People who work at desks, and the friends and relatives who buy presents for them, want table football that fits beside a keyboard. We need a miniature tabletop foosball game for two players, aged 8 and up, who sit facing each other and work their own team with finger and thumb. It should look like a real table in small, with metal to see and touch, and play well enough for a quick match. It is an inexpensive gift, so cost matters a great deal.

It stands on any flat, dry desk indoors, with no clamps or batteries. The usual toy safety rules on edges, points and small parts apply. The rods must run freely even if the frame is slightly out of square. A scored ball must come back without tools.

The maker is a giftware factory with hand assembly, building 100,000 games a year. Tooling money is short: both teams and both ends of the game must share tools. Assemblers have simple jigs and no time to fit or adjust single games.

| Target | Limit |
|---|---|
| Desk space, every rod pulled fully out | 230 x 230 mm at most |
| Height, players at any angle | 50 mm at most |
| Mass | 350 g at most |
| Rotation of every rod | full turn |
| Places where a ball can rest out of reach | none |
| Goal mouth | at least three ball widths |
| Firm shots that stay in the goal | at least 9 in 10 |
| Pull along the rod on any handle or player | 70 N, nothing comes off |
| Twist on any knob | 0.1 N m, no slip |
| Sideways push on a goal | 20 N, no lasting bend |
| Downward press on a handle pulled fully out | 10 N, no lasting bend |

The designer's answer:

**What the desk and the fingers ask**

The 230 mm square limits the cabinet's length one way and the rods' travel the other. Normal play is light. The hard cases are abuse: a 70 N pull, a 0.1 N m twist, a press on an extended handle and a shove on a goal. The hardest play requirement is that no ball may stop where nobody can kick it.

**Reaching every ball**

1. *Ball and players.* The ball is a stock 8 mm steel bearing ball of 2.1 g. The players are 26.8 mm tall. The rods lie 26.8 mm above the desk and the boots sweep a radius of 17.3 mm, so they pass 2.2 mm above the level pitch and 1.8 mm below the ball's middle. A boot turned straight up reaches 44.1 mm.

2. *Six rods, 29 mm apart.* A boot touches a ball whose middle is up to √(21.3² − 15.5²) = 14.6 mm from the rod. Neighbouring rods together cover 29.2 mm, so 29 mm leaves no gap. The eight rods of a full-size table would make the cabinet 279 mm long at this spacing. Six give 221 mm, carrying 1, 3, 3, 3, 3 and 1 players.

3. *Travel.* Three players 31.5 mm apart slide 31.2 mm between the walls, so their boots' tracks overlap. These rods stop when an outer player's arm meets a wall. A keeper's rod stops when a knob meets the outside of a wall, after 39.8 mm.

4. *Raised corners.* The outer attackers reach to 58 mm from the middle, and the keeper covers only the centre beyond that. On a flat pitch, balls would die in the corners. The pitch therefore rises from 56 mm, at 6° near the walls, to 6.5 mm in the corners. A 6° ramp right across would leave the keeper's boots under 0.5 mm, so it flattens to 0.5° in the middle.

**Making a goal hold the ball**

5. *A drop, not a net.* A shallow net would let a steel ball bounce out. Here the ball falls through a 17.8 x 28 mm opening in the base and rests on the desk, its middle 3.6 mm below the edge of the pitch. Behind the opening an overhang meets a fast ball about 1 mm above its middle and turns it down. Lifting the game frees the ball.

6. *The goal* is one folded strip of 0.8 mm aluminium 5052-H32, perforated to look like a net. Its mouth is 27.8 mm wide and stands 18.3 mm from the keeper's rod. His boots sweep 17.3 mm and the rod has 0.4 mm of play, which leaves 0.6 mm for gluing. With the goal 8 mm nearer, his legs would meet the crossbar after about 322°, and he could pass the posts only near upright. The opening starts 4.4 mm ahead of the posts, 13.9 mm from the rod and so within his reach of 14.6 mm. If it started at the posts, it would leave a strip about 3 mm wide where a ball could stop beyond him.

**A frame that closes round finished rods**

7. *Separate walls.* A one-piece tray would mean threading rods through loose players and fixing them inside it. Open-topped slots would let rods jump out. Instead, two walls close over the ends of finished rods, and a rebate in each wall bottoms on the base, which sets the width.

8. *Fibreboard walls in brushed-metal foil,* 5.4 mm thick. The pair has a volume of 64 cm³: 48 g in fibreboard, 172 g in aluminium. Aluminium would use nearly half the mass allowance.

9. *End caps* are shallow trays of 0.8 mm aluminium whose flanges hold walls and base on all four sides. Two screws fix each cap.

**Rods, players and grips**

10. *Rods* are 2.2 mm cold-drawn C45 wire, nickel plated. The worst case is a keeper's handle pulled out, its tip 47.3 mm from the wall: 10 N × 47.3 mm / 1.045 mm³ = 452 MPa, against a yield of about 565 MPa. A 2.0 mm rod would see 602 MPa. The 3 mm wall holes leave 0.8 mm of play for a skewed frame: a rod can lean about 8° to a hole's axis before it binds.

11. *Players* are die-cast zinc with an eye on the back. The eye slides over the rod's knurls and one punch closes it. Pressed-on plastic players would scrape their tight bores over each other's seats.

12. *Grips* are ribbed ABS, 7.8 mm across. The boot moves 17.3 / 3.9 = 4.4 times as fast as the fingers, which gives a sharp kick.

**How each piece is made, and what that asks of it**

- Base: routed from 6 mm fibreboard in one set-up, so all cuts come from the top and the openings have 3 mm corner radii.
- Side walls: sawn from wrapped strip, rebated, and drilled in a jig.
- End caps and goals: progressive dies, with inside bend radii of one sheet thickness.
- Corner wedges: ABS mouldings with 1.2 mm skin and ribs. The toe is sunk 1.2 mm into the base, so it needs no feather edge.
- Pitch: 0.5 mm elastic flocked sheet, stretched over the wedges.
- Rods: wire cut to 162.5 mm, chamfered, knurled and plated. One length serves all six.
- Players: one die-casting tool for both teams, with a side pin for the eye; painted black or plated silver.
- Handles and knobs: one mould shape each, black or plated, with ribs along the draw.
- Bought: four 2.2 x 5 tapping screws and the ball.

Both walls, caps, goals and wedges are identical pairs, turned end for end.

**Order of assembly**

1. Glue the goals on the lowered ends of the base. Glue a wedge over each; its ribs hold down the goal's feet.
2. Glue on the pitch.
3. Slide the players on the rods in a jig and stake them.
4. Glue on the far wall and feed in the six rods.
5. Line up the rod ends with a comb, and glue on the near wall.
6. Push on the caps and drive the screws.
7. Press on handles and knobs with a drop of glue. They come last because they can't pass the wall holes.
8. Drop in the ball; try every rod and both goals.

**Check against the brief**

- Desk space: met, 221 x 207.8 mm against 230 x 230.
- Height: met, 44.1 mm against 50.
- Mass: estimated at 255 to 320 g; to be weighed.
- Full turn: open. On nominal sizes all six rods turn all the way round, but players on neighbouring rods can touch if both lie level, since 2 × 17.3 mm is more than the 29 mm between rods. Whether that will do is a question for the buyer, not yet answered. The keepers' boots clear the goals by 18.3 − 17.3 − 0.4 = 0.6 mm, less the errors in placing goals and walls, still to be worked out.
- No ball out of reach: the geometry covers it; whether a slow ball rolls back on the flock is to be tested.
- Goal mouth: met, 27.8 / 8 = 3.5 ball widths against three.
- Shots that stay in: to be tested.
- 70 N pull: to be tested. It puts about 3 MPa of shear on an end knob's seat or a staked eye. A field rod also levers a wall outward with 70 N × 23 mm = 1.6 N m; the wall and its glue joint must be worked out for that.
- 0.1 N m twist: to be tested. The end knob is the doubtful one, at about 4 MPa over its short seat; it relies on knurl and glue.
- 20 N on a goal: estimated at 137 MPa against a yield of 193 MPa; to be tested.
- 10 N on a handle: met for the rod, 452 MPa at the worst one against 565; whether the edge of the fibreboard hole dents is to be tested.
- Toy rules: to be tested. The ball is a small part, so the pack's warning must be settled.
- Cost: not costed. Volume: the processes suit 100,000 a year; assembly time is to be tested.

Weak spots still open: a ball that creeps round a post can drop into the opening just ahead of it; the pitch needs a lip there. The game is light, so about 3 N on a fully extended keeper's handle tips it unless it is held; it needs wider feet. Released players hang leaning forward, because the rod runs behind their backs; the buyer has still to agree to that.

design.py (build123d, millimetres) builds the pieces and their assembly, and ends with product, the parts list, where each made piece names the folder of its shop programs. Its other words: bodies: what moves as one, the first standing still; joins: how the copies of a body hold; joints: a tree, each at 0 in the pose drawn; loose: taken away before the rest moves; stops: copies that meet at the end of a range; order: each copy with the way it comes from, and how far; show: about six seconds of the product at work; set: formed after fitting; yearly: how many are made in a year; spec: the ratings, loads, sizes and flows of such a product.

FILE: design.py
"""Miniature tabletop foosball game."""
from math import cos, radians, sin, tan

from build123d import *


# Cabinet
LENGTH, WIDTH, HEIGHT = 221, 115, 32
CAP_T = 0.8  # sheet, and inside radius of its bends
CAP_BEND = 2 * CAP_T
CAP_TOP, CAP_SIDE = 5.5, 7.2  # flanges, over the outside
CAP_CORNER, CAP_GAP = 1.5, 0.2  # flange corners; gap where two flanges meet
SCREW_X, SCREW_Z = LENGTH / 2 - 4.9, HEIGHT / 2
SCREW_L, SCREW_HOLE = 5, 2.6  # length of the 2.2 tapping screws, and their holes in the caps
PILOT_D, PILOT_DEPTH = 1.5, 4.6  # for a 2.2 tapping screw in fibreboard
WALL_T, WALL_EDGE = 5.4, 0.4  # fibreboard strip, over its foil
WALL_PLAY, SIDE_PLAY = 0.3, 0.1  # under the top flange and inside each side flange of the caps
WALL_L, WALL_H = LENGTH - 2 * CAP_BEND, HEIGHT - 2 * CAP_T - WALL_PLAY
WALL_OUT = WIDTH / 2 - CAP_T - SIDE_PLAY
WALL_IN = WALL_OUT - WALL_T
REBATE = 2.5  # along the foot of each wall; the base bottoms in it and so spaces the walls

# Floor
BASE_T = 6
BASE_TOP = CAP_T + BASE_T
BASE_L, BASE_W = WALL_L, 2 * (WALL_IN + REBATE)
STEP_X, STEP = 55, 1.2  # both ends are lowered to take the wedges flush
PIT_W, PIT_R = 28, 3  # opening under each goal
PITCH_T, PITCH_L, PITCH_W = 0.5, LENGTH - 2 * CAP_T - 0.2, 2 * WALL_IN - 0.2

# Ends of the pitch: a ramp that starts within the attackers' reach, then a bank beside and behind the goal
RAMP_X, BANK_X, BANK_END, RAMP_R = 56, 88, 106.5, 8  # the bank's foot curves up only behind the front edge of the opening
# Angle of the ramp and height of the bank, at even steps from the middle to a wall
# Steep where the keeper can't reach; nearly level under his boots and at the goal's mouth
RAMPS = [(0.5, 7.5), (0.5, 7.5), (2, 7), (4.5, 6.5), (6, 6.5), (6, 6.5), (6, 6.5)]
WEDGE_W, WEDGE_H, WEDGE_DRAFT = PITCH_W - 0.4, 10, 0.6  # a ribbed moulding carries ramp and bank from wall to wall
WEDGE_T, WEDGE_R, POCKET_X, POCKETS = STEP, 0.4, 70, 4  # its skin and ribs, and its pockets on each side of the goal
NOSE_H, NOSE_DROP = 7.1, 1.2  # it overhangs at the back of the goal, above the ball's middle, and turns a shot down into the opening

# Goals
GOAL_X, GOAL_DEPTH, GOAL_W, GOAL_H = 97.3, 13, 29.4, 26.2  # clear of the keeper's boots at any angle
GOAL_T = 0.8  # sheet, and inside radius of its bends
FOOT_Y, FOOT_PLAY = 27, 0.2  # the feet lie on the base, held down by the wedge's ribs
WINDOW_LEAD = 4  # the opening starts ahead of the posts, within the keeper's reach
WINDOW_X, WINDOW_L = GOAL_X - WINDOW_LEAD / 2, GOAL_DEPTH + 0.8 + WINDOW_LEAD
WINDOW_W, WINDOW_R = GOAL_W + 1.4, 0.5  # round the goal, in pitch and wedge
NET_D, NET_COLUMNS, NET_ACROSS, NET_ALONG = 2.1, 3, 4, 3.6
ROOF_ROWS, LEG_ROWS, LEG_MIDDLE = 7, 5, 12.7

RODS = [("Black", 1, 5, 50), ("Silver", 3, 2, 44), ("Black", 3, 1, 38), ("Silver", 3, 3, 40), ("Black", 3, 3, 45), ("Silver", 1, 3.5, 38)]
ROD_D, ROD_HOLE, ROD_CHAMFER = 2.2, 3, 0.3
ROD_Z, ROD_PITCH, FIGURE_PITCH = 26.8, 29, 31.5
ROD_FREE = 153  # between the knobs
SEAT_D = ROD_D - 0.03  # bore of the knobs and of the staked eyes
KNURL_D = 2.3  # over the crests of the rods' diamond knurls, which bite into those bores
EYE_BORE = KNURL_D + 0.08  # as cast: the coated eye just slides over the knurls

# Knobs
KNOB_D, KNOB_DRAFT = 7.8, 1.5
RIBS, RIB_H, RIB_R = 22, 0.4, 0.2
HANDLE_L, KNOB_L = 7.5, 5
HANDLE_EDGE, KNOB_EDGE = 1.4, 0.5  # smooth, rounded end beyond the ribs
HANDLE_SEAT, KNOB_SEAT = 5.5, 4  # depth of the bores
ROD_L = ROD_FREE + HANDLE_SEAT + KNOB_SEAT

# Figure: faces +x, the rod is the y axis. Level sections: z, middle x, middle y, half depth, half width
HEAD_X, HEAD_Z, HEAD_R, HEAD_H = 2.7, 7.7, 1.55, 4.6
TRUNK = [(6.4, 2.7, 0, 0.9, 0.9), (5.5, 2.8, 0, 0.95, 1), (4.7, 2.9, 0, 1.4, 2.2), (3.5, 3.1, 0, 1.9, 2.6), (1.5, 3.2, 0, 2, 2.5), (-1, 3, 0, 1.8, 2.2), (-3, 2.6, 0, 1.6, 2.1), (-5, 2.3, 0, 1.5, 1.8)]
SHORTS = [(-3.2, 2.6, 0.7, 1.3, 1.1), (-4.4, 2.3, 0.9, 2, 1.5), (-5.8, 2.2, 1, 2.3, 1.6), (-7.2, 2.6, 1.1, 2.1, 1.6), (-8.4, 3.1, 1.1, 1.8, 1.5)]
LEG = [(-8, 2.9, 1, 1.5, 1.3), (-9.4, 3.5, 1, 1.4, 1.25), (-10.8, 3.7, 1, 1.4, 1.2), (-12.2, 3, 0.95, 1.5, 1.25), (-13.6, 2.5, 0.9, 1.2, 1.1), (-14.8, 2, 0.8, 0.9, 0.95), (-15.8, 2, 0.8, 0.9, 0.9)]
BOOT = [(-15, 1.9, 0.85, 0.7, 0.7), (-15.5, 2, 0.9, 1.6, 1.05), (-16.2, 2.3, 0.9, 2.1, 1.15), (-16.8, 2.3, 0.9, 1.9, 1)]
RIDGES, RIDGE_R = [(SHORTS[1:], 90), (LEG[2:6], 90), (LEG[2:6], 135)], 0.2  # stripe of the shorts, ribs of the socks; degrees from the front
SHOULDER, ELBOW, HAND = (3.1, 2.3, 3.6), (3.1, 3, -0.1), (5.9, 3, -0.4)
ARM_RADII = (1.2, 1.1, 0.6)
FIGURE_W = 2 * (ELBOW[1] + ARM_RADII[1])
EYE_R, EYE_W, EYE_Z, EYE_ROOT, EYE_DRAFT = 2.8, 3.6, -0.2, 2.4, 2
STAKE_FLAT, STAKE_PITCH = 0.4, 0.8  # mark of the chequered punch

# Ball
BALL_D = 8
BALL_AT = (-28, 11.8, BASE_TOP + PITCH_T + BALL_D / 2)
SHOT, SHOT_WAY = 127, (1, -0.018, 0.004)  # a kick into the right goal


def row(count, pitch):
    return [(k - (count - 1) / 2) * pitch for k in range(count)]


def make_side_wall():
    """Outer face on y = 0, foot on z = 0."""
    with BuildPart() as wall:
        with BuildSketch(Plane.YZ):
            RectangleRounded(WALL_T, WALL_H, WALL_EDGE, align=Align.MIN)
            with Locations((WALL_T - REBATE, 0)):
                Rectangle(REBATE, BASE_T, align=Align.MIN, mode=Mode.SUBTRACT)
        extrude(amount=WALL_L / 2, both=True)
        with Locations(Plane.XZ):
            with Locations([(x, ROD_Z - CAP_T) for x in row(len(RODS), ROD_PITCH)]):
                Hole(ROD_HOLE / 2)
            with Locations([(x, SCREW_Z - CAP_T) for x in (-SCREW_X, SCREW_X)]):
                Hole(PILOT_D / 2, PILOT_DEPTH)
    return wall.part


def make_end_cap():
    """A tray with its outer face on z = 0: x is the cabinet's height, y its width."""
    with BuildPart() as cap:
        for plane, span, run, flange in ((Plane.XZ, HEIGHT, WIDTH, CAP_TOP), (Plane.YZ, WIDTH, HEIGHT, CAP_SIDE)):
            with BuildSketch(plane):  # web and two bends
                with Locations((0, flange)):
                    RectangleRounded(span, 2 * flange, CAP_BEND)
                    RectangleRounded(span - 2 * CAP_T, 2 * (flange - CAP_T), CAP_T, mode=Mode.SUBTRACT)
                Rectangle(span, 2 * CAP_BEND, mode=Mode.INTERSECT)
            extrude(amount=run / 2 - CAP_BEND, both=True)
        for plane, span, run, flange in ((Plane.YZ, HEIGHT, WIDTH, CAP_TOP), (Plane.XZ, WIDTH, HEIGHT, CAP_SIDE)):
            with BuildSketch(*[plane.offset(side * (span - CAP_T) / 2) for side in (-1, 1)]) as flanges:
                with Locations((0, CAP_BEND)):
                    Rectangle(run - 2 * (CAP_T + CAP_GAP), flange - CAP_BEND, align=(Align.CENTER, Align.MIN))
                fillet(flanges.vertices().group_by(Axis.Y)[-1], CAP_CORNER)
            extrude(amount=CAP_T / 2, both=True)
        with Locations(Plane.XZ), Locations((0, LENGTH / 2 - SCREW_X)):
            Hole(SCREW_HOLE / 2)
    return cap.part


def make_base():
    """Top face on z = 0."""
    with BuildPart() as base:
        with BuildSketch():
            Rectangle(BASE_L, BASE_W)
        extrude(amount=-BASE_T)
        with BuildSketch(), GridLocations(BASE_L / 2 + STEP_X, 0, 2, 1):
            Rectangle(BASE_L / 2 - STEP_X, BASE_W)
        extrude(amount=-STEP, mode=Mode.SUBTRACT)
        with BuildSketch(), GridLocations(2 * WINDOW_X, 0, 2, 1):
            RectangleRounded(WINDOW_L, PIT_W, PIT_R)
        extrude(amount=-BASE_T, mode=Mode.SUBTRACT)
    return base.part


def pitch_lines(end):
    """The underside of the pitch from one end to the other, in planes from wall to wall."""
    steps = len(RAMPS) - 1
    for k in range(-steps, steps + 1):
        angle, rise = RAMPS[abs(k)]
        half = [(RAMP_X, 0), (BANK_X, (BANK_X - RAMP_X) * tan(radians(angle))), (BANK_END, rise), (end, rise)]
        with BuildLine() as line:
            FilletPolyline([(-x, z) for x, z in half[::-1]] + half, radius=RAMP_R)
        yield Plane.XZ.offset(k / steps * PITCH_W / 2), line.wire()


def ground(end=PITCH_L / 2):
    """All that lies under the pitch."""
    with BuildPart() as solid:
        for plane, line in pitch_lines(end):
            with BuildSketch(plane):
                with BuildLine():
                    add(line)
                    Polyline(line @ 0, (-end, -BASE_T), (end, -BASE_T), line @ 1)
                make_face()
        loft()
    return solid.part


def pitch_windows():
    with BuildSketch() as windows, GridLocations(2 * WINDOW_X, 0, 2, 1):
        RectangleRounded(WINDOW_L, WINDOW_W, WINDOW_R)
    return windows.sketch


def make_pitch():
    with BuildPart() as pitch:
        for plane, line in pitch_lines(PITCH_L / 2):
            with BuildSketch(plane):
                with BuildLine():
                    add(line)
                    offset(amount=PITCH_T, side=Side.LEFT)
                make_face()
        loft()
        extrude(pitch_windows(), WEDGE_H, both=True, mode=Mode.SUBTRACT)
    return pitch.part


def solid_wedge():
    """Underside on z = 0."""
    with BuildPart() as wedge:
        with BuildSketch(), Locations((STEP_X, 0)):
            Rectangle(BASE_L / 2 - STEP_X, WEDGE_W, align=(Align.MIN, Align.CENTER))
        extrude(amount=WEDGE_H, taper=WEDGE_DRAFT)
        add(Pos(0, 0, STEP) * ground(), mode=Mode.INTERSECT)
    return wedge.part


def make_corner_wedge():
    """Raises both corners of one end, and holds the goal."""
    pitch = ((WEDGE_W - WINDOW_W) / 2 - WEDGE_T) / POCKETS
    nose, back = WINDOW_X + WINDOW_L / 2, BASE_L / 2 - WEDGE_T
    with BuildPart() as wedge:
        add(solid_wedge())
        with BuildPart(mode=Mode.SUBTRACT):  # pockets between the ribs
            with BuildSketch(), GridLocations(0, (WEDGE_W + WINDOW_W) / 2, 1, 2), Locations([(POCKET_X, y) for y in row(POCKETS, pitch)]):
                RectangleRounded(back - POCKET_X, pitch - WEDGE_T, 2 * WEDGE_R, align=(Align.MIN, Align.CENTER))
            extrude(amount=WEDGE_H, taper=WEDGE_DRAFT)
            add(Pos(0, 0, STEP - WEDGE_T) * ground(), mode=Mode.INTERSECT)
        extrude(pitch_windows(), WEDGE_H, taper=WEDGE_DRAFT, mode=Mode.SUBTRACT)
        with BuildPart(mode=Mode.SUBTRACT) as hollow:  # under the overhang
            with BuildSketch(), Locations((GOAL_X, 0)):
                RectangleRounded(back - GOAL_X, WINDOW_W - 4 * WINDOW_R, 2 * WEDGE_R, align=(Align.MIN, Align.CENTER))
            extrude(amount=WEDGE_H, taper=WEDGE_DRAFT)
            split(bisect_by=Plane((nose, 0, NOSE_H), z_dir=(NOSE_DROP, 0, back - nose)), keep=Keep.BOTTOM)
            fillet(hollow.faces().sort_by(Axis.Z)[-1].edges(), WEDGE_R)
        with BuildSketch(), Locations((GOAL_X, 0)):  # room for the goal's feet
            Rectangle(GOAL_DEPTH + 2 * FOOT_PLAY, 2 * (FOOT_Y + FOOT_PLAY))
        extrude(amount=GOAL_T, mode=Mode.SUBTRACT)
    return wedge.part


def make_goal():
    """Feet on z = 0."""
    t = GOAL_T / 2
    half = [(FOOT_Y, t), (GOAL_W / 2 - t, t), (GOAL_W / 2 - t, GOAL_H - t)]
    with BuildPart() as goal:
        with BuildSketch(Plane.YZ):
            with BuildLine():
                FilletPolyline(half + [(-y, z) for y, z in half[::-1]], radius=GOAL_T + t)
            trace(line_width=GOAL_T)
        extrude(amount=GOAL_DEPTH / 2, both=True)
        with Locations((0, 0, GOAL_H)), GridLocations(NET_ACROSS, NET_ALONG, NET_COLUMNS, ROOF_ROWS):
            Hole(NET_D / 2, 2 * GOAL_T)
        with BuildSketch(Plane.XZ), Locations((0, LEG_MIDDLE)), GridLocations(NET_ACROSS, NET_ALONG, NET_COLUMNS, LEG_ROWS):
            Circle(NET_D / 2)
        extrude(amount=GOAL_W, both=True, mode=Mode.SUBTRACT)
    return goal.part


def make_rod():
    # Cold-drawn wire; the handle's end is on z = 0. Knurled under both knobs and under each figure
    with BuildPart() as rod:
        Cylinder(ROD_D / 2, ROD_L, align=(Align.CENTER, Align.CENTER, Align.MIN))
        chamfer(rod.edges().filter_by(GeomType.CIRCLE), ROD_CHAMFER)
    return rod.part


def limb(rows):
    with BuildPart() as flesh:
        for z, x, y, depth, width in rows:
            with BuildSketch(Plane.XY.offset(z)), Locations((x, y)):
                Ellipse(depth, width)
        loft()
    return flesh.part


def figure_casting():
    """The player with the still solid eye on his back."""
    with BuildPart() as man:
        for rows in (SHORTS, LEG, BOOT):
            add(limb(rows))
        for rows, angle in RIDGES:
            add(limb([(z + RIDGE_R / 2, x + depth * cos(radians(angle)), y + (width - RIDGE_R / 2) * sin(radians(angle)), RIDGE_R, RIDGE_R) for z, x, y, depth, width in rows]))
        joints = [Vector(p) for p in (SHOULDER, ELBOW, HAND)]
        for joint, radius in zip(joints, ARM_RADII):
            with Locations(joint):
                Sphere(radius)
        for a, b, ra, rb in zip(joints, joints[1:], ARM_RADII, ARM_RADII[1:]):
            with Locations(Plane(a, z_dir=b - a)):
                Cone(ra - 0.05, rb - 0.05, (b - a).length, align=(Align.CENTER, Align.CENTER, Align.MIN))
        mirror(about=Plane.XZ)
        add(limb(TRUNK))
        with BuildSketch(Plane.XZ), Locations((HEAD_X, HEAD_Z)):
            SlotOverall(HEAD_H, 2 * HEAD_R, rotation=90)
            Rectangle(HEAD_R, HEAD_H, align=(Align.MIN, Align.CENTER), mode=Mode.INTERSECT)
        revolve(axis=Axis((HEAD_X, 0, 0), (0, 0, 1)))
        with BuildPart():  # the eye, drafted toward the back
            with BuildSketch(Plane.YZ.offset(EYE_ROOT)), Locations((0, EYE_Z)):
                Rectangle(EYE_W, 4 * EYE_R)
            extrude(amount=-EYE_ROOT - EYE_R, taper=EYE_DRAFT)
            with BuildSketch(Plane.XZ) as side, Locations((EYE_ROOT, EYE_Z)):
                Trapezoid(2.1 * EYE_R, EYE_ROOT + EYE_R, 90 - 2 * EYE_DRAFT, rotation=90, align=(Align.CENTER, Align.MIN))
                fillet(side.vertices().group_by(Axis.X)[0], 0.9 * EYE_R)
            extrude(amount=EYE_W, both=True, mode=Mode.INTERSECT)
    return man.part


def make_figure():
    """As staked: a nest holds the eye's sides while the punch flattens its back, so that the bore closes into the rod's knurl."""
    with BuildPart() as figure:
        add(figure_casting())
        with Locations(Plane.XZ):
            Hole(SEAT_D / 2)
        split(bisect_by=Plane.YZ.offset(STAKE_FLAT - EYE_R))
        with BuildSketch(Plane.YZ.offset(STAKE_FLAT - EYE_R)), Locations((0, EYE_Z)), GridLocations(STAKE_PITCH, STAKE_PITCH, 3, 3):
            Rectangle(0.7 * STAKE_PITCH, 0.7 * STAKE_PITCH)
        extrude(amount=0.2, taper=40, mode=Mode.SUBTRACT)
    return figure.part


def ribbed_knob(length, seat, edge):
    """Mouth on z = 0."""
    with BuildPart() as knob:
        slope, core = tan(radians(KNOB_DRAFT)), KNOB_D / 2 - RIB_H
        for z in (0, length - edge):
            with BuildSketch(Plane.XY.offset(z)) as ribs:
                Polygon([Vector(KNOB_D / 2 - i % 2 * RIB_H - z * slope, 0).rotate(Axis.Z, 180 * i / RIBS) for i in range(2 * RIBS)], align=None)
                fillet(ribs.vertices(), RIB_R)
        loft(ruled=True)
        Cone(core, core - length * slope, length, align=(Align.CENTER, Align.CENTER, Align.MIN))
        fillet(knob.edges().group_by(Axis.Z)[-1], 0.8 * edge)
        with Locations(Plane.YX):
            CounterSinkHole(SEAT_D / 2, SEAT_D / 2 + ROD_CHAMFER, seat, 90)
        fillet(knob.edges().filter_by_position(Axis.Z, seat - 0.01, seat + 0.01).sort_by(SortBy.LENGTH)[-1], ROD_CHAMFER)
    return knob.part


def make_handle():
    return ribbed_knob(HANDLE_L, HANDLE_SEAT, HANDLE_EDGE)


def make_knob():
    return ribbed_knob(KNOB_L, KNOB_SEAT, KNOB_EDGE)


def make_screw():
    # Pan-head tapping screw with a cross recess
    with BuildPart() as screw:
        with BuildSketch(Plane.XZ) as half:
            Polygon((0, -SCREW_L), (0.2, -SCREW_L), (1.1, 1.8 - SCREW_L), (1.1, 0), (2.1, 0), (2.1, 1.8), (0, 1.8), align=None)
            fillet(half.vertices().group_by(Axis.Y)[-1].sort_by(Axis.X)[-1], 1.1)
        revolve(axis=Axis.Z)
        with BuildSketch(Plane.XZ, Plane.YZ):
            Polygon((-1.2, 1.8), (-0.4, 0.5), (0.4, 0.5), (1.2, 1.8), align=None)
        extrude(amount=0.25, both=True, mode=Mode.SUBTRACT)
    return screw.part


def make_ball():
    with BuildPart() as ball:
        Sphere(BALL_D / 2)
    return ball.part


def rod_places(team=None):
    """Each rod's middle, with +x the way its figures face and its handle toward -y; and how many figures it carries."""
    return [(Pos(x, push, ROD_Z) * Rot(0, 0, 180 * (side == "Silver")) * Rot(0, lean, 0), count) for x, (side, count, push, lean) in zip(row(len(RODS), ROD_PITCH), RODS) if team in (None, side)]


def figure_places(team):
    return [place * Pos(0, y, 0) for place, count in rod_places(team) for y in row(count, FIGURE_PITCH)]


if __name__ == "__main__":
    wall, cap, base, wedge, pitch, goal = make_side_wall(), make_end_cap(), make_base(), make_corner_wedge(), make_pitch(), make_goal()
    rod, figure, handle, knob, screw, ball = make_rod(), make_figure(), make_handle(), make_knob(), make_screw(), make_ball()
    both = [Rot(0, 0, 0), Rot(0, 0, 180)]
    handle_end, knob_end = Pos(0, -ROD_FREE / 2, 0) * Rot(90, 0, 0), Pos(0, ROD_FREE / 2, 0) * Rot(-90, 0, 0)
    rod_end = Pos(0, -ROD_FREE / 2 - HANDLE_SEAT, 0) * Rot(-90, 0, 0)
    assembly = Compound(children=[
        Pos(0, 0, BASE_TOP) * base,  # Base-1
        Pos(0, 0, BASE_TOP) * pitch,  # Pitch-1
        *[turn * Pos(0, 0, BASE_TOP - STEP) * wedge for turn in both],  # Corner wedge
        *[turn * Pos(GOAL_X, 0, BASE_TOP - STEP) * goal for turn in both],  # Goal
        *[turn * Pos(0, -WALL_OUT, CAP_T) * wall for turn in both],  # Side wall
        *[turn * Pos(LENGTH / 2, 0, HEIGHT / 2) * Rot(0, -90, 0) * cap for turn in both],  # End cap
        *[turn * Pos(x, -WIDTH / 2, SCREW_Z) * Rot(90, 0, 0) * screw for turn in both for x in (-SCREW_X, SCREW_X)],  # Screw
        *[place * rod_end * rod for place, count in rod_places() if count == 1],  # Keeper rod
        *[place * rod_end * rod for place, count in rod_places() if count > 1],  # Field rod
        *[place * figure for place in figure_places("Black")],  # Black figure
        *[place * figure for place in figure_places("Silver")],  # Silver figure
        *[place * handle_end * handle for place, _ in rod_places("Black")],  # Black handle
        *[place * handle_end * handle for place, _ in rod_places("Silver")],  # Silver handle
        *[place * knob_end * knob for place, _ in rod_places("Black")],  # Black knob
        *[place * knob_end * knob for place, _ in rod_places("Silver")],  # Silver knob
        Pos(BALL_AT) * ball,  # Ball-1
    ])

bodies, joins, joints, stops, rods_in, knobs_on = {"frame": ["Base-1"], "ball": ["Ball-1"]}, [], [], [], [], []
for i, (x, (team, count, push, lean)) in enumerate(zip(row(len(RODS), ROD_PITCH), RODS)):
    name, way, at = f"rod {i + 1}", 1 if team == "Black" else -1, [x, push, ROD_Z]
    shaft = f"Field rod-{i}" if count > 1 else f"Keeper rod-{1 + (x > 0)}"
    before = sum(n for side, n, *_ in RODS[:i] if side == team)
    men = [f"{team} figure-{before + k + 1}" for k in range(count)]
    ends = [f"{team} handle-{i // 2 + 1}", f"{team} knob-{i // 2 + 1}"]
    bodies[name] = [shaft, *men, *ends]
    joins += [[man, shaft, "crimp"] for man in men]  # one punch on its back stakes each eye onto a knurl
    joins += [[end, shaft, "press"] for end in ends]  # pressed over a knurl, with a drop of glue as well
    joint = {"name": name, "type": "turn-slide", "on": "frame", "moves": name, "at": at, "axis": [0, 1, 0], "holds_by": "hand"}
    put = {"put": [f"@{name}"], "from": [0, -1, 0], "travel": 40}
    if count == 1:  # a keeper's rod stops on its knobs
        travel = ROD_FREE / 2 - WALL_OUT
        meet = zip(ends[::-way], ["Side wall-2", "Side wall-1"])
    else:
        travel = WALL_IN - FIGURE_PITCH - FIGURE_W / 2
        meet = zip(men[::2 * way], ["Side wall-1", "Side wall-2"])
    slide = [-travel - push, travel - push]
    joints.append({**joint, "range": {"slide": slide, "turn": [-360, 360]}})
    stops += [{"joint": f"{name}.slide", "at": end, "between": list(pair)} for end, pair in zip(slide, meet)]
    rods_in += [{"group": name, "steps": [{"put": [shaft]}, *({"put": [man], "from": [0, way, 0], "travel": ROD_L} for man in men)]}, put]
    knobs_on += [{"put": [end], "from": [0, side * way, 0], "travel": 10} for end, side in zip(ends, (-1, 1))]

WEDGES = [f"Corner wedge-{k}" for k in (1, 2)]
product = {
    "name": "Miniature tabletop foosball game",
    "yearly": 100000,

    "pieces": {
        "Base": {"folder": "base", "material": "MDF", "finish": "MDF"},
        "Pitch": {"folder": "pitch", "material": "felt", "finish": "#0a9450 felt"},  # flock on a thin elastic backing
        "Corner wedge": {"folder": "corner_wedge", "material": "ABS", "finish": "black plastic"},
        "Goal": {"folder": "goal", "material": "aluminium 5052-H32", "finish": "polished aluminium"},
        "Side wall": {"folder": "side_wall", "material": "MDF", "finish": "brushed aluminium"},  # the finish is its foil
        "End cap": {"folder": "end_cap", "material": "aluminium 5052-H32", "finish": "polished aluminium"},
        "Screw": {"bought": f"TAPPING 2.2x{SCREW_L}", "finish": "nickel"},
        "Keeper rod": {"folder": "keeper_rod", "material": "steel C45", "finish": "nickel"},
        "Field rod": {"folder": "field_rod", "material": "steel C45", "finish": "nickel"},
        "Black figure": {"folder": "figure", "material": "zinc", "finish": "black paint", "set": True},
        "Silver figure": {"folder": "figure", "material": "zinc", "finish": "chrome", "set": True},
        "Black handle": {"folder": "handle", "material": "ABS", "finish": "black plastic"},
        "Silver handle": {"folder": "handle", "material": "ABS", "finish": "chrome"},
        "Black knob": {"folder": "knob", "material": "ABS", "finish": "black plastic"},
        "Silver knob": {"folder": "knob", "material": "ABS", "finish": "chrome"},
        "Ball": {"bought": "BALL 8", "finish": "chrome"},
    },
    "bodies": bodies,
    "joins": [
        *joins,
        *[[piece, "Base-1", "glue"] for piece in ("Pitch-1", "Side wall-1", "Side wall-2", "Goal-1", "Goal-2", *WEDGES)],
        *[["Pitch-1", piece, "glue"] for piece in WEDGES],
    ],
    "joints": joints + [{"name": "ball", "type": "slide", "on": "frame", "moves": "ball", "at": BALL_AT, "axis": SHOT_WAY, "range": [0, SHOT], "loose": True}],
    "stops": stops,
    "order": [
        {"put": ["Base-1"]},
        {"put": ["Goal-1", "Goal-2"], "from": [0, 0, 1], "travel": 15},
        {"put": WEDGES, "from": [0, 0, 1], "travel": 30},
        {"put": ["Pitch-1"], "from": [0, 0, 1], "travel": 30},
        {"put": ["Side wall-2"], "from": [0, 1, 0], "travel": 10},
        *rods_in,
        {"put": ["Side wall-1"], "from": [0, -1, 0], "travel": 40},
        {"put": ["End cap-1"], "from": [1, 0, 0], "travel": 12},
        {"put": ["End cap-2"], "from": [-1, 0, 0], "travel": 12},
        {"put": ["Screw-1", "Screw-2"], "from": [0, -1, 0], "travel": 10},
        {"put": ["Screw-3", "Screw-4"], "from": [0, 1, 0], "travel": 10},
        *knobs_on,
        {"put": ["Ball-1"], "from": [0, 0, 1], "travel": 30},
    ],
    "show": [
        {"move": {"ball": 16, "rod 3.turn": 45, "rod 2.slide": -15, "rod 4.slide": -14, "rod 1.turn": -50, "rod 6.turn": 38}, "seconds": 1},
        {"move": {"rod 3.slide": 10.5, "rod 2.slide": 12, "rod 5.slide": -12, "rod 1.slide": -18, "rod 6.slide": 14}, "seconds": 1},
        {"move": {"rod 6.slide": -12, "rod 1.slide": 8}, "seconds": 0.7},
        {"move": {"rod 3.turn": -12}, "seconds": 0.2, "steady": True},
        {"move": {"rod 3.turn": -120, "ball": SHOT}, "seconds": 0.7, "steady": True},
        {"move": {"rod 6.slide": 6, "rod 4.slide": 10, "rod 2.slide": 0}, "seconds": 0.8},
        {"move": {"rod 3.turn": -360, "rod 5.turn": -360, "rod 3.slide": 0, "rod 5.slide": 0, "rod 1.slide": 0}, "seconds": 1.6},
    ],
    "spec": {"size": [LENGTH, None, None], "grams": 317, "loads": [
        *[{"joint": f"rod {k}.slide", "newtons": 70} for k in (1, 3)],
        *[{"joint": f"rod {k}.turn", "newton_metres": 0.1} for k in (1, 6)],
        {"on": "Goal-1", "newtons": 20, "way": [0, 1, 0], "at": [GOAL_X, -GOAL_W / 2, ROD_Z]},
        {"on": "Black handle-2", "newtons": 10, "way": [0, 0, -1]},
    ]},
}
